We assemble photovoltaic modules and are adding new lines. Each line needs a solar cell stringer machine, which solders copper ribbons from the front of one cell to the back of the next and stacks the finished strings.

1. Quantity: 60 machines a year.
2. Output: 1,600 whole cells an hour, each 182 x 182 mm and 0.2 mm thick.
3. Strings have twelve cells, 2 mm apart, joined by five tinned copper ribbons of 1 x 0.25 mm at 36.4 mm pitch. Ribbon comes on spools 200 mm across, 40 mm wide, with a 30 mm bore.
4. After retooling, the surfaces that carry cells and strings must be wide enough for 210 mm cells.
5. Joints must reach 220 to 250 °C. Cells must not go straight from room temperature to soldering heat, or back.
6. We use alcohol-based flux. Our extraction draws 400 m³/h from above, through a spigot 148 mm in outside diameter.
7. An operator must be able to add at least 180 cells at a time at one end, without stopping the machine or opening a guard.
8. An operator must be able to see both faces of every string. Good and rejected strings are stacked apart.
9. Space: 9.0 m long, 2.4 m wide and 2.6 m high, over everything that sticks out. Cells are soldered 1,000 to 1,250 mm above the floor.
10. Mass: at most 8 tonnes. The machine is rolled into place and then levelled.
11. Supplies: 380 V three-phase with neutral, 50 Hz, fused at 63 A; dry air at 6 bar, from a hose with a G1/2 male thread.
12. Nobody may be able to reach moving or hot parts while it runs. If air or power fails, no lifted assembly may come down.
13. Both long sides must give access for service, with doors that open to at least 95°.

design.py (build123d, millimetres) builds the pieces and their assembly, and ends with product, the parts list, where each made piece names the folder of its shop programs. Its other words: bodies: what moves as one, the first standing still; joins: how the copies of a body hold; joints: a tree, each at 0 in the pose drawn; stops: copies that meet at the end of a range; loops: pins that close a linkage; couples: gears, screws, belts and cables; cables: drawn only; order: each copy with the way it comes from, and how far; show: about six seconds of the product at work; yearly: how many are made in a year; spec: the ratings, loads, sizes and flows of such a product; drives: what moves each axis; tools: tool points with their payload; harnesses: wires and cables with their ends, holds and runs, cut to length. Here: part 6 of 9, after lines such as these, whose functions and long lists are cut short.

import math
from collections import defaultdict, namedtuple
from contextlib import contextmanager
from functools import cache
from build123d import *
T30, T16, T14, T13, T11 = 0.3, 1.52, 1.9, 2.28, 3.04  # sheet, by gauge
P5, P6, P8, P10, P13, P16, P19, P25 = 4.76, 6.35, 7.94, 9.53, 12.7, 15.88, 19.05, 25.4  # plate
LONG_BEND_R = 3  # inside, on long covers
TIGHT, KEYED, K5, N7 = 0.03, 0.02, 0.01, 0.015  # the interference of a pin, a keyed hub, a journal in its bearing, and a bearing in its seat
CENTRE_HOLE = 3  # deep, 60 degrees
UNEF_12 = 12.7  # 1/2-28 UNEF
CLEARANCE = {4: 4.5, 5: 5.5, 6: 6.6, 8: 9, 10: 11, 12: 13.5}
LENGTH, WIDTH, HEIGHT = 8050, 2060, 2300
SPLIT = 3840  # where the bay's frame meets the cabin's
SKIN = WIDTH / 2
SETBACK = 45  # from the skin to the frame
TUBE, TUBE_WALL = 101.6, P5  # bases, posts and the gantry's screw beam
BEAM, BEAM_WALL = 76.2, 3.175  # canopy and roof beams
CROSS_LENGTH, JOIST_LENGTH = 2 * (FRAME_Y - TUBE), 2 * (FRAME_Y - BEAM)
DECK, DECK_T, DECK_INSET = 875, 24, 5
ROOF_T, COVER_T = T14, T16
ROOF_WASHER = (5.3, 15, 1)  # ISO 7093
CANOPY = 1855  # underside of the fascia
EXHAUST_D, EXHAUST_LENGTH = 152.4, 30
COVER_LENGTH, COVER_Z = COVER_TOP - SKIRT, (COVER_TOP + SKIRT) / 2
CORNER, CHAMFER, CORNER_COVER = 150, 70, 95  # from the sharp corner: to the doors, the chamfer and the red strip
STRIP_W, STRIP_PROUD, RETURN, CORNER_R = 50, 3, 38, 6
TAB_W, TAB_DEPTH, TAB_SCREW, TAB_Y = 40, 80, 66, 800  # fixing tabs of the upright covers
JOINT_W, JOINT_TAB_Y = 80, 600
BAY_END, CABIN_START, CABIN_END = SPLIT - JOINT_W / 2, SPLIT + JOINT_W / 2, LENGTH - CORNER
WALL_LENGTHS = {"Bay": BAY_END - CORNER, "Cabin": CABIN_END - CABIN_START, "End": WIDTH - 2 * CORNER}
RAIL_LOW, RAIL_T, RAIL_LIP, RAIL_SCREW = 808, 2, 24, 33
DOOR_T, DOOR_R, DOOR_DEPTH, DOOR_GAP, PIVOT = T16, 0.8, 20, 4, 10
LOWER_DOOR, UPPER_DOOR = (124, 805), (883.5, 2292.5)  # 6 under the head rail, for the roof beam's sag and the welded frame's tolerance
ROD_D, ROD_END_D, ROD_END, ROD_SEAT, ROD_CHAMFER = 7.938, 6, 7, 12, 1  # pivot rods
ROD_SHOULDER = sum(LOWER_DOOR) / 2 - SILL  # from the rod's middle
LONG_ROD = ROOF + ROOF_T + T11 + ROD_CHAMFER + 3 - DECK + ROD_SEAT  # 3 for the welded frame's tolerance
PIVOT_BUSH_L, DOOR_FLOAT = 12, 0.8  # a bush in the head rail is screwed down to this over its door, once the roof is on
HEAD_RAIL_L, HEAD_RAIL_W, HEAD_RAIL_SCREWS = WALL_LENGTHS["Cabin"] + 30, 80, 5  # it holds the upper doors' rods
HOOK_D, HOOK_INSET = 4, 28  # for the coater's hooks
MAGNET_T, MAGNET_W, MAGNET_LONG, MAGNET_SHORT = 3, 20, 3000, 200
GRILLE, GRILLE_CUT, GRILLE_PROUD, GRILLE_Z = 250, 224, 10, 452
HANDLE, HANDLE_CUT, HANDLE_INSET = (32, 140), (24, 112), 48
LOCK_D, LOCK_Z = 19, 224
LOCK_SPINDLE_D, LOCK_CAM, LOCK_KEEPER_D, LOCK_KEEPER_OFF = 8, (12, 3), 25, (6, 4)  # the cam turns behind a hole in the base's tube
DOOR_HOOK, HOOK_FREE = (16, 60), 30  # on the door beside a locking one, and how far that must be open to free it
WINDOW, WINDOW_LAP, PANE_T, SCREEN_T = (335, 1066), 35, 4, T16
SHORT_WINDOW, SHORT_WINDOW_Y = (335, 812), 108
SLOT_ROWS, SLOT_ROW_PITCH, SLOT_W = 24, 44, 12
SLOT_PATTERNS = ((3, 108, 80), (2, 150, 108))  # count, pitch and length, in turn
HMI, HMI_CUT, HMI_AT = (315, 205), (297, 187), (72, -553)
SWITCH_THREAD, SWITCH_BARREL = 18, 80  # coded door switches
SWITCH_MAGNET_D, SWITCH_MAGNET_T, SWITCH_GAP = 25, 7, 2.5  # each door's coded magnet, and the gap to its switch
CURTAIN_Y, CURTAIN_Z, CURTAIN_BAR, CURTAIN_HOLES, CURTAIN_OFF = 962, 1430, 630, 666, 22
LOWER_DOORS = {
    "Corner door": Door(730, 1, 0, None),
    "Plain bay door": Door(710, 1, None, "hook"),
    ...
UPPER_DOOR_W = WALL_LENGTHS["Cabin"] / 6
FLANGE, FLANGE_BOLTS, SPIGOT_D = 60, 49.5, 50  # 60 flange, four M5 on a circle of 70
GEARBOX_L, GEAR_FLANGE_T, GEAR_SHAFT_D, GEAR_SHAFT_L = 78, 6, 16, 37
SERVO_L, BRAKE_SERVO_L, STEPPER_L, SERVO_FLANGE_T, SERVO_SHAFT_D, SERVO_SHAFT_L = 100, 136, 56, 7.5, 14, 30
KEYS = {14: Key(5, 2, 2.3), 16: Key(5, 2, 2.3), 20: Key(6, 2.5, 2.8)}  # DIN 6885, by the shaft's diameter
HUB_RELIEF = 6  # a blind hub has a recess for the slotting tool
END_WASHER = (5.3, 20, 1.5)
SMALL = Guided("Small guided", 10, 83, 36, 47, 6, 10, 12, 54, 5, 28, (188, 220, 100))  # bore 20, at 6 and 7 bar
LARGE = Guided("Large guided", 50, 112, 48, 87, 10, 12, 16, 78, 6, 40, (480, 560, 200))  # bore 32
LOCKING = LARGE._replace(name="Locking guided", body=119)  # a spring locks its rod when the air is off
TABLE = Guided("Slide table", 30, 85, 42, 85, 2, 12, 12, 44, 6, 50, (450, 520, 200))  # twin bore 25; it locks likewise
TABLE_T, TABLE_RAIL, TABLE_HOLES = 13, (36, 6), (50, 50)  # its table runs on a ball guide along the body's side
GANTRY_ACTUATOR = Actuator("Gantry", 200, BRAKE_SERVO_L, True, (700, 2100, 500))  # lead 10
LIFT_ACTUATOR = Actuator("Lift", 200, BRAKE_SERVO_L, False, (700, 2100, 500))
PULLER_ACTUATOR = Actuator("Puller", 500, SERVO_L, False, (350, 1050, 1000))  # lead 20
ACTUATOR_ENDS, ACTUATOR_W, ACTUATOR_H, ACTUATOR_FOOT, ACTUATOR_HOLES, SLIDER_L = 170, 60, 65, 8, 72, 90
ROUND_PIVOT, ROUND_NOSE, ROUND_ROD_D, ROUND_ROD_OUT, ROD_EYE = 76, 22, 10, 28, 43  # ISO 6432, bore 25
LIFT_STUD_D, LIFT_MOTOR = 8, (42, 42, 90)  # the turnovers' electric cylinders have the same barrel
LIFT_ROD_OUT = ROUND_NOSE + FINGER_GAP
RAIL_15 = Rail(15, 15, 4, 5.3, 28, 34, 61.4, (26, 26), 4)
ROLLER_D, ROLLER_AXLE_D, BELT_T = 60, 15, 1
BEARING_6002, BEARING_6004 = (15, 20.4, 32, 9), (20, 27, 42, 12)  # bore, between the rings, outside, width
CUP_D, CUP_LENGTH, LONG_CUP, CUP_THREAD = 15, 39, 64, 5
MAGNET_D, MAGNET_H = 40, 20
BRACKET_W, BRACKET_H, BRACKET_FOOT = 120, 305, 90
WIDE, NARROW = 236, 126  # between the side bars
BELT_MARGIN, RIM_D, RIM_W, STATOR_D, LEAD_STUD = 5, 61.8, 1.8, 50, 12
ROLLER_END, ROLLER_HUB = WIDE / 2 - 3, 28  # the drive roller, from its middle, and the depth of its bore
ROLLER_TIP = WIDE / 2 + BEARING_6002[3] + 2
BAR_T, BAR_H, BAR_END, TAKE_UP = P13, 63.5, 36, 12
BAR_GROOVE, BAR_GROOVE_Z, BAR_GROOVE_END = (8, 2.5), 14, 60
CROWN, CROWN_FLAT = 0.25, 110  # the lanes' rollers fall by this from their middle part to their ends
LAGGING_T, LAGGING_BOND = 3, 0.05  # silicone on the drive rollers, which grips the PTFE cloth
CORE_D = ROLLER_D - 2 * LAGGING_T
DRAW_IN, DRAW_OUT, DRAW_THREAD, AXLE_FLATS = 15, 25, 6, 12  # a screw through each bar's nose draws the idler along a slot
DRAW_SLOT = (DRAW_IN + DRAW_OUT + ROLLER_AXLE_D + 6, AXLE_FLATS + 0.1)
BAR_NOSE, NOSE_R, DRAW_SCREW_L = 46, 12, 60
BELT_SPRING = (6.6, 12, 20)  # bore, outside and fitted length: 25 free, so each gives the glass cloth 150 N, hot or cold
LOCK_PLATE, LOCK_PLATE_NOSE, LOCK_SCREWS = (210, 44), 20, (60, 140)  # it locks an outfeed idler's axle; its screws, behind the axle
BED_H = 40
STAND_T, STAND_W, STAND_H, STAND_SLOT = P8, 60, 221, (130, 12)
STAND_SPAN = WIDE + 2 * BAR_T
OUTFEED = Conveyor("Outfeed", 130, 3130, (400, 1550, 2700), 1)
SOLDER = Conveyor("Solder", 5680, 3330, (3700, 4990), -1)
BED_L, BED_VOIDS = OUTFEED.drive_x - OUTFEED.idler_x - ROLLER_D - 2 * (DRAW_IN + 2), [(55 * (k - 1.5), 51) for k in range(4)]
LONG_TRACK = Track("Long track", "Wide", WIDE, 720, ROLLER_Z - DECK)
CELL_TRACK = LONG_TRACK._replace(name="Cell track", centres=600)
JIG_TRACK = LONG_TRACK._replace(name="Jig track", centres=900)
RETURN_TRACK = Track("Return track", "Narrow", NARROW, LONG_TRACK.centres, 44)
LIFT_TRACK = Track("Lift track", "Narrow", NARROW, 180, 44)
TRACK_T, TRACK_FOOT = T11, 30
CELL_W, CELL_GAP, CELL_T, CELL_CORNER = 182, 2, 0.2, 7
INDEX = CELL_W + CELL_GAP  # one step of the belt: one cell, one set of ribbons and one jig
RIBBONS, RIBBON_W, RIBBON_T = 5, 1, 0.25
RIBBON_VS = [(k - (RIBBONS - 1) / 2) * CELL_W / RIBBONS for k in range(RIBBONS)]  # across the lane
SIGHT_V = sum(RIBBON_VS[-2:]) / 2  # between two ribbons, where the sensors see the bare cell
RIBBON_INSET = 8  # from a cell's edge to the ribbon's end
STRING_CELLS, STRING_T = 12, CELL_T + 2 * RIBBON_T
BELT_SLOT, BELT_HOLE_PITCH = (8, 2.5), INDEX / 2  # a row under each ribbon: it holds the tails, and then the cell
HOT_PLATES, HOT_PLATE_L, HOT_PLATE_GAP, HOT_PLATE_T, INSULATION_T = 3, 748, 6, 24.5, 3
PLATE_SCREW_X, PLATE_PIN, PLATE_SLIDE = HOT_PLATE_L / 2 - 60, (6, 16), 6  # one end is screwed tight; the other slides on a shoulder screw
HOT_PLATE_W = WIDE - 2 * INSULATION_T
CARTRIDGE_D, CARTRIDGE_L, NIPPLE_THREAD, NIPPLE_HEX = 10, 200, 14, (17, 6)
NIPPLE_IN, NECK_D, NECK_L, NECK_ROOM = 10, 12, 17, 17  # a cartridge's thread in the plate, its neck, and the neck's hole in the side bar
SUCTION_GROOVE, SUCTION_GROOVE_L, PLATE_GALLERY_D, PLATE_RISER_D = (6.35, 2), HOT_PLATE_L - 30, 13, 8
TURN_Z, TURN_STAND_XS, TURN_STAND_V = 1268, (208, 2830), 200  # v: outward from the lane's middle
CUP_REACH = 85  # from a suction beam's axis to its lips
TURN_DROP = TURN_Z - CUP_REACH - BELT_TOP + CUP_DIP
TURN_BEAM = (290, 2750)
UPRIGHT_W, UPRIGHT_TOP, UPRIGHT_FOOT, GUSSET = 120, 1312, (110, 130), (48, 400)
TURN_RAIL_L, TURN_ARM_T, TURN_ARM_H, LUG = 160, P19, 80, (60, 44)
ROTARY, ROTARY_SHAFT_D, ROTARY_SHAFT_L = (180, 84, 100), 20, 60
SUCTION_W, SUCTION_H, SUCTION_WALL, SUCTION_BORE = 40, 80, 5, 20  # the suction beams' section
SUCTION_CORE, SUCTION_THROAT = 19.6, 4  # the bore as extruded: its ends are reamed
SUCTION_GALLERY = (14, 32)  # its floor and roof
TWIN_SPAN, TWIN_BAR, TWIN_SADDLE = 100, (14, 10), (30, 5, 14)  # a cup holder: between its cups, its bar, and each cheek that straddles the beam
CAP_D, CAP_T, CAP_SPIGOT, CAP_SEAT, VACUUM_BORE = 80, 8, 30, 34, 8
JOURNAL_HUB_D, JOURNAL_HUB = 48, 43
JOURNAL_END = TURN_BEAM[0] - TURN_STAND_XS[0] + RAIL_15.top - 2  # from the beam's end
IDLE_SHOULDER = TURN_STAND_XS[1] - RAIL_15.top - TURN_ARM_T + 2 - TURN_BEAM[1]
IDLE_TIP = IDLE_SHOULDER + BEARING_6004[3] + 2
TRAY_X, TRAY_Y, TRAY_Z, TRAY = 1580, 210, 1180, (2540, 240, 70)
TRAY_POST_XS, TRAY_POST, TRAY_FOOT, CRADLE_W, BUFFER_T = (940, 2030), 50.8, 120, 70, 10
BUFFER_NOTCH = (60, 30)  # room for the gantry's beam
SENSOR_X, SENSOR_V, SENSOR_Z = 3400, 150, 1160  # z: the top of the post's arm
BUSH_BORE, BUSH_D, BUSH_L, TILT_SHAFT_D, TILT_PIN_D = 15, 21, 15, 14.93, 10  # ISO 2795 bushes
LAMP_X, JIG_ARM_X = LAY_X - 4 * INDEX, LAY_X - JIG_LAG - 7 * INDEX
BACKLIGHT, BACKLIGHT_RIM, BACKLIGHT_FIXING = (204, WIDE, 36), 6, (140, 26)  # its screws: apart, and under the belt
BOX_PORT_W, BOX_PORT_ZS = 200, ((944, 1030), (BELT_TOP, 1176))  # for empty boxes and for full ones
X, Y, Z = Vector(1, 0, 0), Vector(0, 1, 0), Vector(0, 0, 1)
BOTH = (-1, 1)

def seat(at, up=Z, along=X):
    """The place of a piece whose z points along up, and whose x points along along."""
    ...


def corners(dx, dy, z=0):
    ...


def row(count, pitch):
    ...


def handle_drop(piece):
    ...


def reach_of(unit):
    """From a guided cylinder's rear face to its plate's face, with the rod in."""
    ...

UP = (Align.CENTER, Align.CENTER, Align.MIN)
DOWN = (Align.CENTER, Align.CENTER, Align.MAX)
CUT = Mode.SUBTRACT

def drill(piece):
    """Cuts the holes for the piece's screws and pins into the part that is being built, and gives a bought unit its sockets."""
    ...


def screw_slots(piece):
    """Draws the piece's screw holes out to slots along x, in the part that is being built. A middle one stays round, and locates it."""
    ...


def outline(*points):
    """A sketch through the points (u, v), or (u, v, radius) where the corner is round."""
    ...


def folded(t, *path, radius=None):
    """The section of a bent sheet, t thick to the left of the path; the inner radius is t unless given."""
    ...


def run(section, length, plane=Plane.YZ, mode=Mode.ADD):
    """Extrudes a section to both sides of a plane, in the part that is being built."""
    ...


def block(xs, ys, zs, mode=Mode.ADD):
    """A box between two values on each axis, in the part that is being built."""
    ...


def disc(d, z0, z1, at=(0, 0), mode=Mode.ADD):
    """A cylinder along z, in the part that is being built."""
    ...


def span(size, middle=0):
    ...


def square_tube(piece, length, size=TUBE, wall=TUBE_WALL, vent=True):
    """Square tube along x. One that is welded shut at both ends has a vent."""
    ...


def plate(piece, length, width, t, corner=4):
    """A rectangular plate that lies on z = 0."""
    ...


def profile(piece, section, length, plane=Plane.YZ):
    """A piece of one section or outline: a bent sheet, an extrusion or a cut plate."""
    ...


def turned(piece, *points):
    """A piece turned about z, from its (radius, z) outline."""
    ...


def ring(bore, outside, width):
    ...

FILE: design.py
def roof(name, reach):
    cut = reach - math.copysign(CHAMFER, reach)
    with BuildPart() as part:
        with BuildSketch():
            add(outline((0, -SKIN), (cut, -SKIN), (reach, CHAMFER - SKIN), (reach, SKIN - CHAMFER), (cut, SKIN), (0, SKIN)))
            if name == "Cabin":
                with Locations((LAMP_X - SPLIT, 0)):
                    Circle(EXHAUST_D / 2 - T14, mode=CUT)
                with Locations([((CABIN_START + CABIN_END) / 2 - SPLIT, y) for y in row(2, WIDTH)]):
                    Rectangle(HEAD_RAIL_L - 20, 2 * SETBACK, mode=CUT)  # the head rails cover the doors
        extrude(amount=ROOF_T, dir=Z)
        drill(f"{name} roof")
    return part.part


def make_bay_roof():
    return roof("Bay", -SPLIT)


def make_cabin_roof():
    return roof("Cabin", LENGTH - SPLIT)


def make_roof_washer():
    return ring(*ROOF_WASHER)


def make_head_rail():
    with BuildPart() as rail:
        Box(HEAD_RAIL_L, HEAD_RAIL_W, T11)
        screw_slots("Head rail")
        drill("Head rail")
    return rail.part


def make_exhaust_collar():
    return ring(EXHAUST_D - 2 * T14, EXHAUST_D, EXHAUST_LENGTH)


def make_corner_cover():
    t, edge = COVER_T, CORNER_COVER - COVER_T
    half = [(CORNER_COVER + 40, SETBACK), (edge, SETBACK), (edge, t), (CHAMFER + t * math.tan(math.pi / 8), t)]
    return profile("Corner cover", folded(t, *half, *[p[::-1] for p in half[::-1]], radius=CORNER_R), COVER_LENGTH, Plane.XY)


def make_red_strip():
    t = COVER_T
    with BuildPart() as strip:
        run(folded(t, (t, -RETURN), (t, STRIP_PROUD), (-STRIP_W, STRIP_PROUD), (-STRIP_W, -RETURN), radius=LONG_BEND_R), COVER_LENGTH, Plane.XZ)
        for y in (-TAB_Y, TAB_Y):
            block((0, t), span(TAB_W, y), (-TAB_DEPTH, -RETURN))
        drill("Red strip")
    return strip.part


def make_joint_strip():
    t = COVER_T
    side, toe = (JOINT_W - DOOR_GAP) / 2 - t, JOINT_W / 2 + 25
    with BuildPart() as strip:
        hat = folded(t, (-toe, -SETBACK), (-side, -SETBACK), (-side, -t), (side, -t), (side, -SETBACK), (toe, -SETBACK), radius=LONG_BEND_R)
        run(hat, COVER_LENGTH, Plane.XZ)
        with BuildSketch(Plane.XY.offset(-RETURN)):
            Rectangle(3 * toe, COVER_LENGTH + TAB_W)
            with GridLocations(1, 2 * JOINT_TAB_Y, 1, 2):
                Rectangle(3 * toe, TAB_W, mode=CUT)  # the tabs stay
        extrude(amount=-SETBACK, mode=CUT)
        drill("Joint strip")
    return strip.part


def post_cover(piece):
    section = folded(COVER_T, (TUBE - JOINT_W / 2, 0), (-COVER_T, 0), (-COVER_T, -2 * SETBACK))
    return profile(piece, section, CANOPY - 1 - UPPER_DOOR[0], Plane.XZ)


def make_front_post_cover():
    return post_cover("Front post cover")


def make_rear_post_cover():
    return post_cover("Rear post cover")


def make_end_panel():
    """The loading end's wall, with the slots for cell boxes and the seats of the switches and inlets."""
    t, half = T14, CROSS_LENGTH / 2 - COVER_T
    with BuildPart() as panel:
        run(folded(t, (half, -RETURN), (half, 0), (-half, 0), (-half, -RETURN), radius=LONG_BEND_R), COVER_LENGTH, Plane.XZ)
        for x, y, _ in corners(2 * half - t, 2 * TAB_Y):
            block(span(t, x), span(TAB_W, y), (-TAB_DEPTH, -RETURN))
        with BuildSketch():
            for low, high in BOX_PORT_ZS:
                with Locations((0, (low + high) / 2 - COVER_Z)):
                    RectangleRounded(BOX_PORT_W, high - low, 5)
        extrude(amount=-t, mode=CUT)
        drill("End panel")
    return panel.part


def edge_section():
    """The extrusion that covers the deck's edge; its lower lip takes the doors' pivot rods."""
    drop = RAIL_LOW - DECK
    return folded(RAIL_T, (RAIL_T, -SETBACK + 1), (RAIL_T, 0), (drop, 0), (drop, -RAIL_LIP))


def rail(name):
    return profile(f"{name} rail", edge_section(), WALL_LENGTHS[name])


def make_bay_rail():
    return rail("Bay")


def make_cabin_rail():
    return rail("Cabin")


def make_end_rail():
    return rail("End")


def door_pan(piece, width, levels, hand, openings, lock=None):
    """A door folded on four sides. The flange beside the handle is deeper, and shuts against the magnet strip.
    openings: the middle and size of each window or cut-out."""
    t, w, h = DOOR_T, (width - DOOR_GAP) / 2, (levels[1] - levels[0]) / 2
    left, right = (DOOR_DEPTH, SETBACK - MAGNET_T)[::hand]
    handle_x = hand * (w - HANDLE_INSET)
    with BuildPart() as door:
        run(folded(t, (w, -right), (w, 0), (-w, 0), (-w, -left), radius=DOOR_R), 2 * h - 4 * t - 1, Plane.XZ)
        run(folded(t, (h, -DOOR_DEPTH), (h, 0), (-h, 0), (-h, -DOOR_DEPTH), radius=DOOR_R), 2 * w - 4 * t - 1)
        if lock == "hook":
            run(folded(t, (w + DOOR_HOOK[0], -SETBACK), (w, -SETBACK), (w, -DOOR_DEPTH), radius=DOOR_R), DOOR_HOOK[1], Plane.XZ)
        with BuildSketch():
            for at, size in [((handle_x, handle_drop(piece)), HANDLE_CUT), *openings]:
                with Locations(at):
                    Rectangle(*size)
            if lock == "key":
                with Locations((handle_x, LOCK_Z - sum(levels) / 2)):
                    Circle(LOCK_D / 2)
        extrude(amount=-t, mode=CUT)
        with Locations((-hand * (w - PIVOT), 0, -PIVOT)):
            Cylinder(ROD_D / 2, 2 * h, rotation=(90, 0, 0), mode=CUT)  # for the pivot rod
        if piece not in LOWER_DOORS:
            with Locations([(x, 0, -PIVOT) for x in row(2, 2 * (w - HOOK_INSET))]):
                Cylinder(HOOK_D / 2, 2 * h, rotation=(90, 0, 0), mode=CUT)
    return door.part


def lower_door(piece):
    width, hand, grille, lock = LOWER_DOORS[piece]
    openings = [] if grille is None else [((grille, handle_drop(piece)), (GRILLE_CUT, GRILLE_CUT))]
    return door_pan(piece, width, LOWER_DOOR, hand, openings, lock)


def make_corner_door():
    return lower_door("Corner door")


def make_plain_bay_door():
    return lower_door("Plain bay door")


def make_locking_bay_door():
    return lower_door("Locking bay door")


def make_left_wide_door():
    return lower_door("Left wide door")


def make_right_wide_door():
    return lower_door("Right wide door")


def make_vented_cabin_door():
    return lower_door("Vented cabin door")


def make_locking_cabin_door():
    return lower_door("Locking cabin door")


def make_plain_end_door():
    return lower_door("Plain end door")


def make_locking_end_door():
    return lower_door("Locking end door")


def make_window_door():
    return door_pan("Window door", UPPER_DOOR_W, UPPER_DOOR, 1, [((0, 0), WINDOW)])


def make_panel_door():
    return door_pan("Panel door", UPPER_DOOR_W, UPPER_DOOR, 1, [((0, SHORT_WINDOW_Y), SHORT_WINDOW), (HMI_AT, HMI_CUT)])


def make_slotted_screen():
    """The glare screen behind a window of the soldering zone."""
    slots = [(x, y, SLOT_PATTERNS[k % 2][2]) for k, y in enumerate(row(SLOT_ROWS, SLOT_ROW_PITCH)) for x in row(*SLOT_PATTERNS[k % 2][:2])]
    with BuildPart() as screen:
        with BuildSketch():
            RectangleRounded(WINDOW[0] + 2 * WINDOW_LAP, WINDOW[1] + 2 * WINDOW_LAP, 4)
            for _, _, length in SLOT_PATTERNS:
                with Locations([(x, y) for x, y, size in slots if size == length]):
                    SlotOverall(length, SLOT_W, mode=CUT)
        extrude(amount=SCREEN_T)
    return screen.part


def pane(piece, window):
    return plate(piece, window[0] + 2 * WINDOW_LAP, window[1] + 2 * WINDOW_LAP, PANE_T)


def make_red_pane():
    return pane("Red pane", WINDOW)


def make_smoked_pane():
    return pane("Smoked pane", WINDOW)


def make_short_smoked_pane():
    return pane("Short smoked pane", SHORT_WINDOW)


def make_pivot_rod():
    """Its lower shoulder stands on the sill and carries the door."""
    r, pin, shoulder = ROD_D / 2, ROD_END_D / 2, ROD_SHOULDER
    end = [(r, shoulder), (pin, shoulder), (pin, shoulder + ROD_END - 1), (pin - 1, shoulder + ROD_END), (0, shoulder + ROD_END)]
    return turned("Pivot rod", *end, *[(u, -z) for u, z in end[::-1]])


def make_long_pivot_rod():
    """It stands in a blind hole of the deck, and turns in a bush of the head rail."""
    with BuildPart() as rod:
        disc(ROD_D, 0, LONG_ROD)
        chamfer(rod.edges().filter_by(GeomType.CIRCLE), ROD_CHAMFER)
    return rod.part


def make_pivot_bush():
    with BuildPart() as bush:
        disc(UNEF_12, 0, PIVOT_BUSH_L)
        disc(ROD_D + 0.15, 0, PIVOT_BUSH_L, mode=CUT)
        block(span(2), span(2 * UNEF_12), (PIVOT_BUSH_L - 1.5, PIVOT_BUSH_L), CUT)  # for a forked driver
    return bush.part


def make_door_handle():
    with BuildPart() as handle:
        with BuildSketch():
            RectangleRounded(*HANDLE, 10)
        extrude(amount=5)
        with BuildSketch(Plane.XY.offset(5)):
            with Locations((0, 16)):
                RectangleRounded(20, 92, 5)  # lever
            with Locations((0, -48)):
                Circle(9)  # release button
        extrude(amount=5)
        Box(*HANDLE_CUT, 22, align=DOWN)
    return handle.part


def lock_plug(play=0):
    """The lock's plug on its spindle, or with play the room for it, in the part that is being built."""
    mode = CUT if play else Mode.ADD
    disc(12 + 2 * play, -10, 3, mode=mode)
    disc(15 + 2 * play, -16 - play, -10 + play, mode=mode)
    disc(LOCK_SPINDLE_D + 2 * play, -SETBACK - TUBE_WALL - 1, -10, mode=mode)


def make_key_lock():
    with BuildPart() as lock:
        disc(LOCK_D, -20, 3)
        chamfer(lock.edges().sort_by(Axis.Z)[-1], 1)
        disc(LOCK_D + 5, -DOOR_T - 3, -DOOR_T)
        lock_plug(0.05)
    return lock.part


def make_key_lock_cam():
    reach, thick = LOCK_CAM
    with BuildPart() as cam:
        lock_plug()
        block(span(2), span(8), (-8, 3), CUT)
        with BuildSketch(Plane.XY.offset(-SETBACK - TUBE_WALL - 0.3)):
            with Locations((reach / 2, 0)):
                SlotCenterToCenter(reach, LOCK_SPINDLE_D)
        extrude(amount=-thick)
    return cam.part


def filter_grille(fan):
    """A louvred grille that snaps into a 224 square cut-out, with or without a fan of 145 behind its mat."""
    neck = GRILLE_CUT - 0.4
    with BuildPart() as grille:
        Box(GRILLE, GRILLE, GRILLE_PROUD, align=UP)
        chamfer(grille.edges().group_by(Axis.Z)[-1], 3)
        with Locations((0, 10, GRILLE_PROUD)):
            with GridLocations(1, 17, 1, 12):
                Box(GRILLE_CUT, 10, 14, mode=CUT)  # louvres
        block(span(GRILLE), span(3, 22 - GRILLE / 2), (GRILLE_PROUD - 3, GRILLE_PROUD), CUT)  # seam of the flap
        Box(neck, neck, 18, align=DOWN)
        block(span(GRILLE_CUT + 1.2), span(40), (-DOOR_T - 4, -DOOR_T))  # catches
        if fan:
            Box(153, 153, 107, align=DOWN)
            disc(145, -107, -14, mode=CUT)
            disc(58, -107, -14)
            drill("Filter fan")
    return grille.part


def make_filter_fan():
    return filter_grille(True)


def make_outlet_filter():
    return filter_grille(False)


def make_touch_panel():
    with BuildPart() as panel:
        with BuildSketch():
            RectangleRounded(*HMI, 5)
        extrude(amount=6)
        block(span(HMI[0] - 28), span(HMI[1] - 36), (5.5, 6), CUT)
        Box(*HMI_CUT, 40, align=DOWN)
        drill("Touch panel")
    return panel.part


def make_long_magnet_strip():
    return plate("Long magnet strip", MAGNET_LONG, MAGNET_W, MAGNET_T, 0)


def make_short_magnet_strip():
    return plate("Short magnet strip", MAGNET_SHORT, MAGNET_W, MAGNET_T, 0)


def barrel_sensor(piece, behind, proud):
    """A threaded barrel with its lock nut on z = 0."""
    with BuildPart() as sensor:
        disc(SWITCH_THREAD, -behind, proud)
        with BuildSketch():
            RegularPolygon(12, 6, major_radius=False)
        extrude(amount=4)
        drill(piece)
    return sensor.part


def make_door_switch():
    return barrel_sensor("Door switch", SWITCH_BARREL, SETBACK - DOOR_T - SWITCH_MAGNET_T - SWITCH_GAP)


def make_switch_magnet():
    with BuildPart() as magnet:
        disc(SWITCH_MAGNET_D, 0, SWITCH_MAGNET_T)
    return magnet.part


def make_end_barrier():
    return barrel_sensor("End barrier", 35, 8)


def make_light_curtain():
    with BuildPart() as bar:
        block(span(31), span(CURTAIN_BAR), (CURTAIN_OFF, CURTAIN_OFF + 34))
        chamfer(bar.edges().filter_by(Axis.Y), 3)
        block(span(14), span(CURTAIN_BAR - 30), (CURTAIN_OFF + 33, CURTAIN_OFF + 34), CUT)  # window
        for end in BOTH:
            block(span(24), (end * (CURTAIN_BAR / 2 - 3), end * CURTAIN_BAR / 2), (0, CURTAIN_OFF))
            block(span(24), (end * CURTAIN_BAR / 2, end * (CURTAIN_HOLES / 2 + 12)), (0, 3))
        drill("Light curtain")
    return bar.part


# ---- Bought drives
def centre_hole(z):
    """The end of a turned outline, where the tailstock holds it."""
    return (CENTRE_HOLE * math.tan(math.radians(30)), z), (0, z - CENTRE_HOLE)


def keyed_bore(d, z0, z1, tight=KEYED):
    """A bore along z with a keyway toward +x, in the part that is being built."""
    disc(d - tight, z0, z1, mode=CUT)
    block((0, d / 2 + KEYS[d].deep), span(KEYS[d].wide), (z0, z1), CUT)


def blind_hub(d, mouth, floor):
    """A keyed bore with a lead-in at its mouth, and a recess and the drill's point at its floor."""
    way = math.copysign(1, floor - mouth)
    keyed_bore(d, mouth, floor)
    disc(d + 2 * KEYS[d].deep + 1, floor - way * HUB_RELIEF, floor, mode=CUT)
    with Locations(seat((0, 0, mouth), Z * way)):
        Cone(d / 2 + 0.5, d / 2 - 0.5, 1, align=UP, mode=CUT)
    with Locations(seat((0, 0, floor), Z * way)):
        Cone((d - 1) / 2, 0, 0.3 * (d - 1), align=UP, mode=CUT)


def keyed_shaft(d, length, key):
    with BuildPart() as shaft:
        disc(d, -30, length)
        chamfer(shaft.edges().sort_by(Axis.Z)[-1], 0.6)
        disc(d + 10, -24, -12)
        block((0, d / 2 + KEYS[d].proud), span(KEYS[d].wide), (length - 1 - key, length - 1))
    return shaft.part


def shaft_room(d, top):
    disc(d + 0.2, -31, top, mode=CUT)
    disc(d + 10.2, -24.1, -11.9, mode=CUT)


def motor_body(top, length):
    """A 60 square motor that hangs from z = top, with its encoder cover."""
    with BuildSketch(Plane.XY.offset(top)) as stator:
        Rectangle(FLANGE, FLANGE)
        chamfer(stator.vertices(), 3.6)
    extrude(stator.sketch, amount=17 - length)
    block(span(56), span(56), (top - length, top - length + 17))


def geared_case(piece, motor_length):
    with BuildPart() as case:
        Box(FLANGE, FLANGE, GEAR_FLANGE_T, align=DOWN)
        chamfer(case.edges().filter_by(Axis.Z), 3)
        disc(SPIGOT_D - 0.04, 0, 7)
        disc(FLANGE - 1, -GEARBOX_L, 0)
        motor_body(18 - GEARBOX_L, motor_length + 18)
        shaft_room(GEAR_SHAFT_D, 7)
        drill(piece)
    return case.part


def make_gear_motor_case():
    return geared_case("Gear motor case", SERVO_L)


def make_gear_motor_shaft():
    with BuildPart() as shaft:
        add(keyed_shaft(GEAR_SHAFT_D, GEAR_SHAFT_L, 22))
        drill("Gear motor shaft")
    return shaft.part


def make_spool_motor_case():
    return geared_case("Spool motor case", STEPPER_L)


def make_spool_motor_shaft():
    return keyed_shaft(GEAR_SHAFT_D, GEAR_SHAFT_L, 22)


def make_servo_motor_case():
    with BuildPart() as case:
        motor_body(0, SERVO_L)
        disc(SPIGOT_D - 0.04, 0, 3)
        for x, y, _ in corners(FLANGE_BOLTS, FLANGE_BOLTS):
            disc(13, -SERVO_L, -SERVO_FLANGE_T, (x, y), CUT)  # room for the screws
        shaft_room(SERVO_SHAFT_D, 3)
        drill("Servo motor case")
    return case.part


def make_servo_motor_shaft():
    return keyed_shaft(SERVO_SHAFT_D, SERVO_SHAFT_L, 18)


def guided_cylinder(unit):
    with BuildPart() as body:
        Box(unit.width, unit.thick, unit.body, align=UP)
        chamfer(body.edges().filter_by(Axis.Z), 2)
        for x in row(3, unit.rod_pitch / 2):
            disc(unit.rod + 0.1, 2, unit.body, (x, 0), CUT)
        drill(f"{unit.name} cylinder")
    return body.part


def guided_plate(unit):
    with BuildPart() as part:
        block(span(unit.width - 2), span(unit.thick - 6), (unit.body + unit.gap, reach_of(unit)))
        for x in row(3, unit.rod_pitch / 2):
            disc(unit.rod, 2, unit.body + unit.gap, (x, 0))
        drill(f"{unit.name} plate")
    return part.part


def make_small_guided_cylinder():
    return guided_cylinder(SMALL)


def make_small_guided_plate():
    return guided_plate(SMALL)


def make_large_guided_cylinder():
    return guided_cylinder(LARGE)


def make_large_guided_plate():
    return guided_plate(LARGE)


def make_locking_guided_cylinder():
    return guided_cylinder(LOCKING)


def make_locking_guided_plate():
    return guided_plate(LOCKING)


def make_slide_table_cylinder():
    wide, high = TABLE_RAIL
    with BuildPart() as body:
        add(guided_cylinder(TABLE))
        block(span(wide), (TABLE.thick / 2, TABLE.thick / 2 + high), (0, TABLE.body))
    return body.part


def make_slide_table_plate():
    (wide, high), side = TABLE_RAIL, TABLE.thick / 2
    with BuildPart() as table:
        add(guided_plate(TABLE))
        block(span(TABLE.width - 2), (0, side + TABLE_T), (TABLE.body + TABLE.gap, reach_of(TABLE)))
        block(span(TABLE.width - 2), (side + 1, side + TABLE_T), (0, reach_of(TABLE)))
        block(span(wide + 0.1), (side, side + high + 0.05), (0, TABLE.body + TABLE.gap), CUT)
        drill("Slide table plate")
    return table.part


def actuator(unit):
    """A ball screw actuator along x, with its servo motor at -x: in line, or folded back beside it."""
    half = (unit.stroke + ACTUATOR_ENDS) / 2
    with BuildPart() as body:
        block(span(2 * half), span(ACTUATOR_W), (0, ACTUATOR_H - 12))
        block(span(2 * half), span(ACTUATOR_HOLES + 14), (0, ACTUATOR_FOOT))
        block(span(unit.stroke + SLIDER_L), span(20.2), (35, ACTUATOR_H), CUT)
        block(span(unit.stroke + SLIDER_L), span(44.2), (14.9, 40.1), CUT)
        if unit.folded:
            block((-half, 40 - half), (0, 112), (1, 1 + FLANGE))  # belt case
            block((40 - half, 40 + unit.motor - half), span(FLANGE, 80), (1, 1 + FLANGE))
        else:
            block((-half - 40, -half), span(56), (3, 53))  # coupling case
            block((-half - 40 - unit.motor, -half - 40), span(FLANGE), (1, 1 + FLANGE))
        drill(f"{unit.name} actuator")
    return body.part


def slider(unit):
    with BuildPart() as part:
        block(span(SLIDER_L), span(ACTUATOR_W), (ACTUATOR_H - 11, ACTUATOR_H))
        block(span(SLIDER_L), span(20), (35, ACTUATOR_H))
        block(span(SLIDER_L), span(44), (15, 40))
        drill(f"{unit.name} slider")
    return part.part


def make_gantry_actuator():
    return actuator(GANTRY_ACTUATOR)


def make_gantry_slider():
    return slider(GANTRY_ACTUATOR)


def make_lift_actuator():
    return actuator(LIFT_ACTUATOR)


def make_lift_slider():
    return slider(LIFT_ACTUATOR)


def make_puller_actuator():
    return actuator(PULLER_ACTUATOR)


def make_puller_slider():
    return slider(PULLER_ACTUATOR)


def barrel(stroke, end):
    """A round cylinder's barrel, which hangs below its nose's shoulder down to end, in the part that is being built."""
    disc(ROUND_NOSE, 0, ROUND_NOSE)
    disc(26.5, end, 0)
    for z in (-17, end):
        disc(30, z, z + 17)
    disc(25, -stroke - 32, -18, mode=CUT)
    disc(ROUND_ROD_D + 0.1, -18, ROUND_NOSE, mode=CUT)


def piston_rod(stroke, out, eye):
    with BuildPart() as rod:
        disc(24.9, -stroke - 32, -stroke - 18)
        disc(ROUND_ROD_D, -stroke - 18, out)
        disc(LIFT_STUD_D, out, out + 16)
        if eye:
            disc(13, out, out + ROD_EYE - 10)
            with Locations((0, 0, out + ROD_EYE)):
                Cylinder(14, 14, rotation=(0, 90, 0))
                Cylinder(TILT_PIN_D / 2 + 0.04, 14, rotation=(0, 90, 0), mode=CUT)
    return rod.part


def rail_section(size, play=0):
    w, waist, h = size.width / 2 + play, 0.365 * size.width + play, size.high
    half = [(w, -play), (w, 0.45 * h), (waist, 0.58 * h), (waist, 0.68 * h), (w, 0.8 * h), (w, h + play)]
    return outline(*half, *[(-u, v) for u, v in half[::-1]])


def rail_block(piece, size):
    with BuildPart() as part:
        block(span(size.block_l - 22), span(size.block_w), (4.5, size.top))
        block(span(size.block_l), span(size.block_w - 1), (4.5, size.top - 1))  # end caps and wipers
        with Locations(seat((size.block_l / 2, 0, size.top - 6), X, Y)):
            Cylinder(3, 6, align=UP)  # grease nipple
        run(rail_section(size, 0.1), size.block_l, mode=CUT)
        drill(piece)
    return part.part


def make_bearing_6002_inner():
    bore, between, _, width = BEARING_6002
    return ring(bore, between, width)


def make_bearing_6002_outer():
    _, between, outside, width = BEARING_6002
    return ring(between + 0.1, outside, width)


def make_bearing_6004_inner():
    bore, between, _, width = BEARING_6004
    return ring(bore, between, width)


def make_bearing_6004_outer():
    _, between, outside, width = BEARING_6004
    return ring(between + 0.1, outside, width)


def cup_outline(length):
    """Half a bellows cup on its stem, as (radius, distance from the seat)."""
    r, neck = CUP_D / 2, length - 13
    return [(1, 0), (3, 0), (3, neck), (r - 1, neck + 4), (4, neck + 8), (r, length), (r - 1, length), (1, neck + 7)]


def suction_cup(piece, length):
    stem = [(r, -d) for r, d in cup_outline(length)[2:]]
    return turned(piece, (1, 5), (CUP_THREAD / 2, 5), (CUP_THREAD / 2, 0), (4.5, 0), (4.5, -4), (3, -4), *stem)


def make_suction_cup():
    return suction_cup("Suction cup", CUP_LENGTH)


def make_long_suction_cup():
    return suction_cup("Long suction cup", LONG_CUP)


def make_end_washer():
    return ring(*END_WASHER)


def make_electromagnet():
    """A permanent magnet holds the jig, with or without power; its coil is switched on only to let go."""
    with BuildPart() as magnet:
        disc(MAGNET_D, -MAGNET_H, 0)
        disc(8, 0, 10)
    return magnet.part


def angle_bracket(piece):
    return profile(piece, folded(P10, (-BRACKET_FOOT, 0), (0, 0), (0, BRACKET_H), radius=14), BRACKET_W, Plane.XZ)


def make_angle_bracket():
    return angle_bracket("Angle bracket")


def make_lift_bracket():
    return angle_bracket("Lift bracket")


# ---- Conveyors and tracks
def centres(kind):
    return abs(kind.drive_x - kind.idler_x)


def make_conveyor_stand():
    half = STAND_SPAN / 2 + STAND_T
    with BuildPart() as stand:
        run(folded(STAND_T, (-half, STAND_H), (-half, 0), (half, 0), (half, STAND_H), radius=12), STAND_W)  # both posts in one
        with BuildSketch(Plane.XZ):
            with Locations((0, STAND_H / 2 + 10)):
                SlotOverall(*STAND_SLOT, rotation=90)
        extrude(amount=half, both=True, mode=CUT)
        drill("Conveyor stand")
    return stand.part


def plate_slots():
    """Where the hot plates' shoulder screws pass through a solder belt's bearing bar, for either lane, as (x, z)."""
    return [(x + dx, (ROLLER_D - HOT_PLATE_T) / 2) for x in row(HOT_PLATES, HOT_PLATE_L + HOT_PLATE_GAP) for dx in row(2, 2 * PLATE_SCREW_X)]


def side_bar(piece, kind, slots=()):
    """It has a slot at the idler's end to tension the belt, and on the outfeed a groove along each face for sensor clips."""
    idler = (kind.idler_x - kind.drive_x) / 2
    way, h = math.copysign(1, idler), BAR_H / 2
    nose, tail = idler + way * BAR_NOSE, -idler - way * BAR_END
    with BuildPart() as bar:
        with BuildSketch(Plane.XZ):
            add(outline((tail, -way * h), (nose, -way * h, NOSE_R), (nose, way * h, NOSE_R), (tail, way * h)))
            with Locations((idler + way * (DRAW_OUT - DRAW_IN) / 2, 0)):
                SlotOverall(*DRAW_SLOT, mode=CUT)
            for at in slots:
                with Locations(at):
                    SlotCenterToCenter(PLATE_SLIDE, PLATE_PIN[0] + 0.1, mode=CUT)
        extrude(amount=BAR_T / 2, both=True)
        if kind == OUTFEED:
            with BuildSketch(*[Plane.XZ.offset(y) for y in row(2, BAR_T)]):
                with Locations((0, BAR_GROOVE_Z)):
                    SlotOverall(centres(kind) - 2 * BAR_GROOVE_END, BAR_GROOVE[0])
            extrude(amount=BAR_GROOVE[1], both=True, mode=CUT)
        drill(piece)
    return bar.part


def make_outfeed_motor_bar():
    return side_bar("Outfeed motor bar", OUTFEED)


def make_outfeed_bearing_bar():
    return side_bar("Outfeed bearing bar", OUTFEED)


def make_solder_motor_bar():
    return side_bar("Solder motor bar", SOLDER)


def make_solder_bearing_bar():
    return side_bar("Solder bearing bar", SOLDER, plate_slots())

def make_lock_plate():
    """It takes the axle's end, and covers the slot behind it."""
    length, high = LOCK_PLATE
    with BuildPart() as part:
        with BuildSketch():
            with Locations((length / 2 - LOCK_PLATE_NOSE, 0)):
                RectangleRounded(length, high, 6)
            Circle(ROLLER_AXLE_D / 2 + 0.1, mode=CUT)
            with Locations([(u + (DRAW_OUT - DRAW_IN) / 2, 0) for u in LOCK_SCREWS]):
                SlotCenterToCenter(DRAW_IN + DRAW_OUT, CLEARANCE[6], mode=CUT)
        extrude(amount=T11)
    return part.part


def make_belt_spring():
    return ring(*BELT_SPRING)


def plank_section(width, voids):
    """A hollow extrusion; voids: the middle and width of each."""
    with BuildSketch() as section:
        RectangleRounded(width, BED_H, 1)
        for middle, size in voids:
            with Locations((middle, 0)):
                RectangleRounded(size, BED_H - 10, 3, mode=CUT)
    return section.sketch


def make_outfeed_bed():
    return profile("Outfeed bed", plank_section(WIDE, BED_VOIDS), BED_L)


def belt_rims(width):
    """The rims that keep the belt on a track's roller, in the part that is being built."""
    for end in BOTH:
        disc(RIM_D, end * (width / 2 - 3 - RIM_W), end * (width / 2 - 3))


def crowned_face(d=ROLLER_D):
    """The face of a lane's roller, as (radius, z): the belt climbs to its middle."""
    r = d / 2
    return (r - CROWN, -ROLLER_END), (r, -CROWN_FLAT / 2), (r, CROWN_FLAT / 2), (r - CROWN, ROLLER_END)


def make_drive_roller():
    """Keyed on the gearbox's shaft at -z; its journal runs in a 6002 bearing."""
    end, shoulder, tip, journal = ROLLER_END, WIDE / 2 + 1, ROLLER_TIP, (BEARING_6002[0] + K5) / 2
    with BuildPart() as roller:
        with BuildSketch(Plane.XZ):
            add(outline((0, -end), *crowned_face(CORE_D), (9.5, end), (9.5, shoulder), (journal, shoulder), (journal, tip - 1), (journal - 1, tip), *centre_hole(tip)))
        revolve(axis=Axis.Z)
        blind_hub(GEAR_SHAFT_D, -end, ROLLER_HUB - end)
    return roller.part


def make_roller_lagging():
    """A sleeve that is glued on the drive roller, and takes its crown."""
    return turned("Roller lagging", *crowned_face(), *crowned_face(CORE_D + 2 * LAGGING_BOND)[::-1])


def roller_axle(piece, width, core=ROLLER_AXLE_D + 9):
    with BuildPart() as axle:
        disc(ROLLER_AXLE_D, *span(width))
        disc(core, *span(width - 36.2))
        if core == STATOR_D:
            disc(8, -width / 2 - LEAD_STUD, 0)  # the lead comes out through this stud
        drill(piece)
    return axle.part


def roller_shell(width):
    with BuildPart() as shell:
        disc(ROLLER_D, *span(width - 6))
        belt_rims(width)
        disc(ROLLER_D - 4, *span(width - 36), mode=CUT)
        disc(ROLLER_AXLE_D + 0.1, *span(width), mode=CUT)
    return shell.part


def make_crowned_idler_axle():
    """Its ends have flats that slide in the bars' slots, and are tapped across for the draw screws."""
    with BuildPart() as axle:
        disc(ROLLER_AXLE_D, *span(STAND_SPAN + 2 * T11))
        block(span(ROLLER_D), span(AXLE_FLATS), span(2 * STAND_SPAN), Mode.INTERSECT)
        disc(ROLLER_AXLE_D, *span(WIDE - 0.2))
        disc(ROLLER_AXLE_D + 9, *span(WIDE - 36.2))
        drill("Crowned idler axle")
    return axle.part


def make_crowned_idler_shell():
    inside = [(ROLLER_AXLE_D / 2 + 0.05, ROLLER_END), (ROLLER_AXLE_D / 2 + 0.05, WIDE / 2 - 18), (ROLLER_D / 2 - 2, WIDE / 2 - 18)]
    return turned("Crowned idler shell", *crowned_face(), *inside, *[(r, -z) for r, z in inside[::-1]])


def make_wide_idler_axle():
    return roller_axle("Wide idler axle", WIDE)


def make_wide_idler_shell():
    return roller_shell(WIDE)


def make_wide_motor_roller_axle():
    return roller_axle("Wide motor roller axle", WIDE, STATOR_D)


def make_wide_motor_roller_shell():
    return roller_shell(WIDE)


def make_narrow_idler_axle():
    return roller_axle("Narrow idler axle", NARROW)


def make_narrow_idler_shell():
    return roller_shell(NARROW)


def make_narrow_motor_roller_axle():
    return roller_axle("Narrow motor roller axle", NARROW, STATOR_D)


def make_narrow_motor_roller_shell():
    return roller_shell(NARROW)


def flat_belt(length, width, holes=0):
    with BuildPart() as belt:
        with BuildSketch(Plane.XZ):
            SlotCenterToCenter(length, ROLLER_D + 2 * BELT_T)
            SlotCenterToCenter(length, ROLLER_D, mode=CUT)
        extrude(amount=width / 2 - BELT_MARGIN, both=True)
        if holes:
            with GridLocations(BELT_HOLE_PITCH, CELL_W / RIBBONS, holes, RIBBONS):
                Box(*BELT_SLOT, 2 * ROLLER_D, mode=CUT)  # the perforation over the hot plates' grooves
    return belt.part


def make_outfeed_belt():
    return flat_belt(centres(OUTFEED), WIDE)


def make_solder_belt():
    return flat_belt(centres(SOLDER), WIDE, int(centres(SOLDER) / BELT_HOLE_PITCH))


def make_long_track_belt():
    return flat_belt(LONG_TRACK.centres, WIDE)


def make_cell_track_belt():
    return flat_belt(CELL_TRACK.centres, WIDE)


def make_jig_track_belt():
    return flat_belt(JIG_TRACK.centres, WIDE)


def make_return_track_belt():
    return flat_belt(RETURN_TRACK.centres, NARROW)


def make_lift_track_belt():
    return flat_belt(LIFT_TRACK.centres, NARROW)


def track_frame(piece, kind, whole=True, window=0):
    """A hat section, or half of one, whose top carries the belt; it is cut away at each end for a roller, and further by window."""
    side, top = kind.width / 2, ROLLER_D / 2 - TRACK_T
    half = [(side, top), (side, -kind.drop), (side + TRACK_T + TRACK_FOOT, -kind.drop)]
    other_half = [(-y, z) for y, z in half[::-1]] if whole else [(0, top)]
    with BuildPart() as frame:
        run(folded(TRACK_T, *other_half, *half, radius=4), kind.centres + ROLLER_D)
        for x in row(2, kind.centres):
            block(span(ROLLER_D + 2 * (TAKE_UP + window), x), span(2 * kind.width), (top - 7, ROLLER_D), CUT)
        with BuildSketch(Plane.XZ):
            with GridLocations(kind.centres + ROLLER_D, 1, 2, 1):
                SlotCenterToCenter(TAKE_UP + ROLLER_D, CLEARANCE[8] + 0.2)
        extrude(amount=kind.width, both=True, mode=CUT)
        drill(piece)
    return frame.part


def make_long_track_side():
    return track_frame("Long track side", LONG_TRACK, whole=False)


def make_jig_track_side():
    return track_frame("Jig track side", JIG_TRACK, whole=False)


def make_cell_track_side():
    return track_frame("Cell track side", CELL_TRACK, whole=False, window=BACKLIGHT[0] + 1)


def make_backlight():
    length, width, _ = BACKLIGHT
    with BuildPart() as light:
        Box(*BACKLIGHT, align=DOWN)
        Box(length - 2 * BACKLIGHT_RIM, width - 2 * BACKLIGHT_RIM, 0.2, align=DOWN, mode=CUT)  # the diffuser
        drill("Backlight")
    return light.part


def make_return_track_frame():
    return track_frame("Return track frame", RETURN_TRACK)


def make_lift_track_frame():
    return track_frame("Lift track frame", LIFT_TRACK)


def make_hot_plate():
    """A groove under each ribbon spreads the suction from the gallery that crosses the plate's middle."""
    (wide, deep), pitch = SUCTION_GROOVE, CELL_W / RIBBONS
    with BuildPart() as part:
        Box(HOT_PLATE_W, HOT_PLATE_L, HOT_PLATE_T)
        with BuildSketch(Plane.XY.offset(HOT_PLATE_T / 2)):
            with GridLocations(pitch, 1, RIBBONS, 1):
                SlotOverall(SUCTION_GROOVE_L, wide, rotation=90)
        extrude(amount=-deep, mode=CUT)
        for v in RIBBON_VS:
            disc(PLATE_RISER_D, 0, HOT_PLATE_T / 2, (v, 0), CUT)
        drill("Hot plate")
    return part.part


def make_insulating_strip():
    with BuildPart() as strip:
        Box(HOT_PLATES * (HOT_PLATE_L + HOT_PLATE_GAP) - HOT_PLATE_GAP, HOT_PLATE_T, INSULATION_T)
        drill("Insulating strip")
    return strip.part


def nipple(z, thread, neck=0):
    """A hexagon on z, and below it a neck and the thread, in the part that is being built."""
    disc(NECK_D, z - neck - thread, z)
    disc(NIPPLE_THREAD, z - neck - thread, z - neck)
    with BuildSketch(Plane.XY.offset(z)) as hexagon:
        RegularPolygon(NIPPLE_HEX[0] / 2, 6, major_radius=False)
    extrude(hexagon.sketch, amount=NIPPLE_HEX[1])


def make_cartridge_heater():
    with BuildPart() as heater:
        disc(CARTRIDGE_D - 0.04, 1 - CARTRIDGE_L, INSULATION_T + BAR_T)
        chamfer(heater.edges().sort_by(Axis.Z)[0], 1)
        nipple(NECK_L, NIPPLE_IN, NECK_L)
    return heater.part


def make_cell_string():
    """Each ribbon lies on one cell, dips through the gap and runs under the next; the newest cell is still bare."""
    end, low, high = CELL_W / 2 - RIBBON_INSET, RIBBON_T, RIBBON_T + CELL_T
    dip, rest = CELL_W / 2 + 0.3, CELL_W / 2 + CELL_GAP - 0.3
    link = [(-end, high), (dip, high), (rest, 0), (INDEX + end, 0), (INDEX + end, low), (rest, low), (dip, STRING_T), (-end, STRING_T)]
    cells = row(STRING_CELLS, INDEX)
    with BuildPart() as string:
        with BuildSketch(Plane.XY.offset(low)) as wafers:
            with GridLocations(INDEX, 1, STRING_CELLS, 1):
                Rectangle(CELL_W, CELL_W)
            chamfer(wafers.vertices(), CELL_CORNER)
        extrude(amount=CELL_T)
        with BuildSketch(*[Plane.XZ.offset(v) for v in RIBBON_VS]):
            with Locations([(x, 0) for x in cells[:-1]]):
                Polygon(*link, align=None)
            with Locations((cells[0], low / 2)):
                Rectangle(2 * end, RIBBON_T)
        extrude(amount=RIBBON_W / 2, both=True)
    return string.part


# ---- Turnovers and trays
def make_turnover_foot():
    return plate("Turnover foot", *UPRIGHT_FOOT, P13)


def make_turnover_upright():
    with BuildPart() as upright:
        block((0, P13), span(UPRIGHT_W), (0, UPRIGHT_TOP - DECK - P13))
        drill("Turnover upright")
    return upright.part


def gusset(piece, foot, high):
    return profile(piece, outline((0, 0), (foot, 0), (foot, 20), (10, high), (0, high)), P10, Plane.XZ)


def make_turnover_gusset():
    return gusset("Turnover gusset", *GUSSET)


def make_cylinder_lug():
    return plate("Cylinder lug", *LUG, P13, 0)


def make_turnover_rail():
    return profile("Turnover rail", rail_section(RAIL_15), TURN_RAIL_L)


def make_turnover_rail_block():
    return rail_block("Turnover rail block", RAIL_15)


def make_lift_cylinder():
    """Its motor, with brake and encoder, is in line under the barrel."""
    end = -TURN_DROP - 36
    with BuildPart() as body:
        with Locations((0, 0, end)):
            Box(*LIFT_MOTOR, align=DOWN)
        chamfer(body.edges().filter_by(Axis.Z), 4)
        barrel(TURN_DROP, end)
    return body.part


def make_lift_cylinder_rod():
    """It is so long that the lowered arm leaves a finger's room over the cylinder's nose."""
    return piston_rod(TURN_DROP, LIFT_ROD_OUT, False)


def turnover_arm(piece, inner):
    h, outer = TURN_ARM_H / 2, TURN_STAND_V + 24
    return profile(piece, outline((-inner, -h, 8), (outer, -h, 4), (outer, h, 4), (-inner, h, 8)), TURN_ARM_T, Plane.XZ)


def make_actuator_arm():
    return turnover_arm("Actuator arm", ROTARY[0] / 2)


def make_bearing_arm():
    return turnover_arm("Bearing arm", TURN_ARM_H / 2)


def make_rotary_actuator():
    with BuildPart() as body:
        Box(*ROTARY, align=DOWN)
        chamfer(body.edges().filter_by(Axis.X), 4)
        for x, y, _ in corners(ROTARY[0] - 30, ROTARY[1] - 30):
            disc(12, -ROTARY[2], 8 - ROTARY[2], (x, y), CUT)
        shaft_room(ROTARY_SHAFT_D, 0)
        drill("Rotary actuator")
    return body.part


def make_rotary_actuator_shaft():
    with BuildPart() as shaft:
        add(keyed_shaft(ROTARY_SHAFT_D, ROTARY_SHAFT_L, 32))
        disc(VACUUM_BORE, -ROTARY[2], ROTARY_SHAFT_L, mode=CUT)
    return shaft.part


def suction_section():
    """An extrusion with a groove in each side. A throat joins the journals' bore to the vacuum gallery under its top."""
    w, h, room, (floor, top) = SUCTION_W / 2, SUCTION_H / 2, SUCTION_W - 2 * SUCTION_WALL, SUCTION_GALLERY
    half = [(w, -h, 2), (w, -4), (w - 4, -4), (w - 4, 4), (w, 4), (w, h, 2)]
    with BuildSketch() as section:
        add(outline(*half, *[(-p[0], *p[1:]) for p in half[::-1]]))
        with Locations((0, (floor + top) / 2)):
            RectangleRounded(room, top - floor, 2, mode=CUT)
        Circle(SUCTION_CORE / 2, mode=CUT)
        with Locations((0, 12)):
            Rectangle(SUCTION_THROAT, 8, mode=CUT)
        with Locations((0, -25)):
            RectangleRounded(room, 22, 2, mode=CUT)
    return section.sketch


def suction_beam(piece, length):
    with BuildPart() as beam:
        run(suction_section(), length)
        with GridLocations(length, 1, 2, 1):
            Cylinder(SUCTION_BORE / 2, 2 * CAP_SEAT, rotation=(0, 90, 0), mode=CUT)
        drill(piece)
    return beam.part


def make_turnover_beam():
    return suction_beam("Turnover beam", TURN_BEAM[1] - TURN_BEAM[0])


def cap_outline():
    """A spigot that is pressed into a suction beam, and a flange that closes its gallery."""
    r = SUCTION_BORE / 2 + TIGHT
    return [(0, -CAP_SPIGOT), (r - 1, -CAP_SPIGOT), (r, 2 - CAP_SPIGOT), (r, 0), (CAP_D / 2, 0), (CAP_D / 2, CAP_T)]


def make_drive_journal():
    """The vacuum comes through the actuator's hollow shaft, and goes on along the axis into the beam."""
    with BuildPart() as journal:
        add(turned("Drive journal", *cap_outline(), (JOURNAL_HUB_D / 2, CAP_T, 3), (JOURNAL_HUB_D / 2, JOURNAL_END), (0, JOURNAL_END)))
        blind_hub(ROTARY_SHAFT_D, JOURNAL_END, JOURNAL_END - JOURNAL_HUB)
        disc(VACUUM_BORE, -CAP_SPIGOT, JOURNAL_END, mode=CUT)
    return journal.part


def make_idle_journal():
    shoulder, tip, r = IDLE_SHOULDER, IDLE_TIP, (BEARING_6004[0] + K5) / 2
    return turned("Idle journal", *cap_outline(), (12.5, CAP_T, 3), (12.5, shoulder), (r, shoulder), (r, tip - 1), (r - 1, tip), (0, tip))


def make_twin_suction_cup():
    """A bar that straddles the beam, with a hollow screw in its middle and a bellows cup at each end."""
    (wide, high), (cheek_w, cheek_t, cheek_h) = TWIN_BAR, TWIN_SADDLE
    cup = turned("Twin suction cup", *cup_outline(CUP_REACH - SUCTION_H / 2 - high))
    with BuildPart() as holder:
        Box(wide, TWIN_SPAN + wide, high, align=UP)
        block(span(cheek_w), span(SUCTION_W + 2 * cheek_t), (-cheek_h, high))
        block(span(cheek_w), span(SUCTION_W + 0.4), (-cheek_h, 0), CUT)
        disc(CUP_THREAD, -7, 0)
        with BuildSketch(Plane.XY.offset(high)):
            RegularPolygon(4, 6, major_radius=False)
        extrude(amount=4)
        with Locations([(0, y, high) for y in row(2, TWIN_SPAN)]):
            add(cup)
            Cylinder(1, high / 2, align=DOWN, mode=CUT)
        disc(2.5, -7, high / 2, mode=CUT)
        with Locations((0, 0, high / 2)):
            Cylinder(1.5, TWIN_SPAN + 4, rotation=(90, 0, 0), mode=CUT)
    return holder.part


def make_tray_post_foot():
    return plate("Tray post foot", TRAY_FOOT, TRAY_FOOT, P10)


def make_tray_post():
    return square_tube("Tray post", TRAY_Z - P5 - DECK - P10, TRAY_POST, BEAM_WALL)


def make_tray_cradle():
    half = TRAY[1] / 2 + 3
    return profile("Tray cradle", folded(P5, (half, 26), (half, 0), (-half, 0), (-half, 26), radius=5), CRADLE_W)


def make_string_tray():
    length, width, high = TRAY
    return profile("String tray", folded(T16, (-width / 2, high), (-width / 2, 0), (width / 2, 0), (width / 2, high), radius=LONG_BEND_R), length)


def make_tray_buffer():
    with BuildPart() as buffer:
        Box(BUFFER_T, TRAY[1] - 10, TRAY[2] - 2, align=UP)
        block(span(BUFFER_T), span(BUFFER_NOTCH[0]), (TRAY[2] - BUFFER_NOTCH[1], TRAY[2]), CUT)
    return buffer.part


def make_sensor_post():
    """Its arm reaches over the belt."""
    high = SENSOR_Z - P5 - DECK
    return profile("Sensor post", folded(P5, (-55, 0), (0, 0), (0, high), (SENSOR_V - SIGHT_V + 20, high), radius=5), 55, Plane.XZ)


def make_string_sensor():
    return barrel_sensor("String sensor", 12, 40)
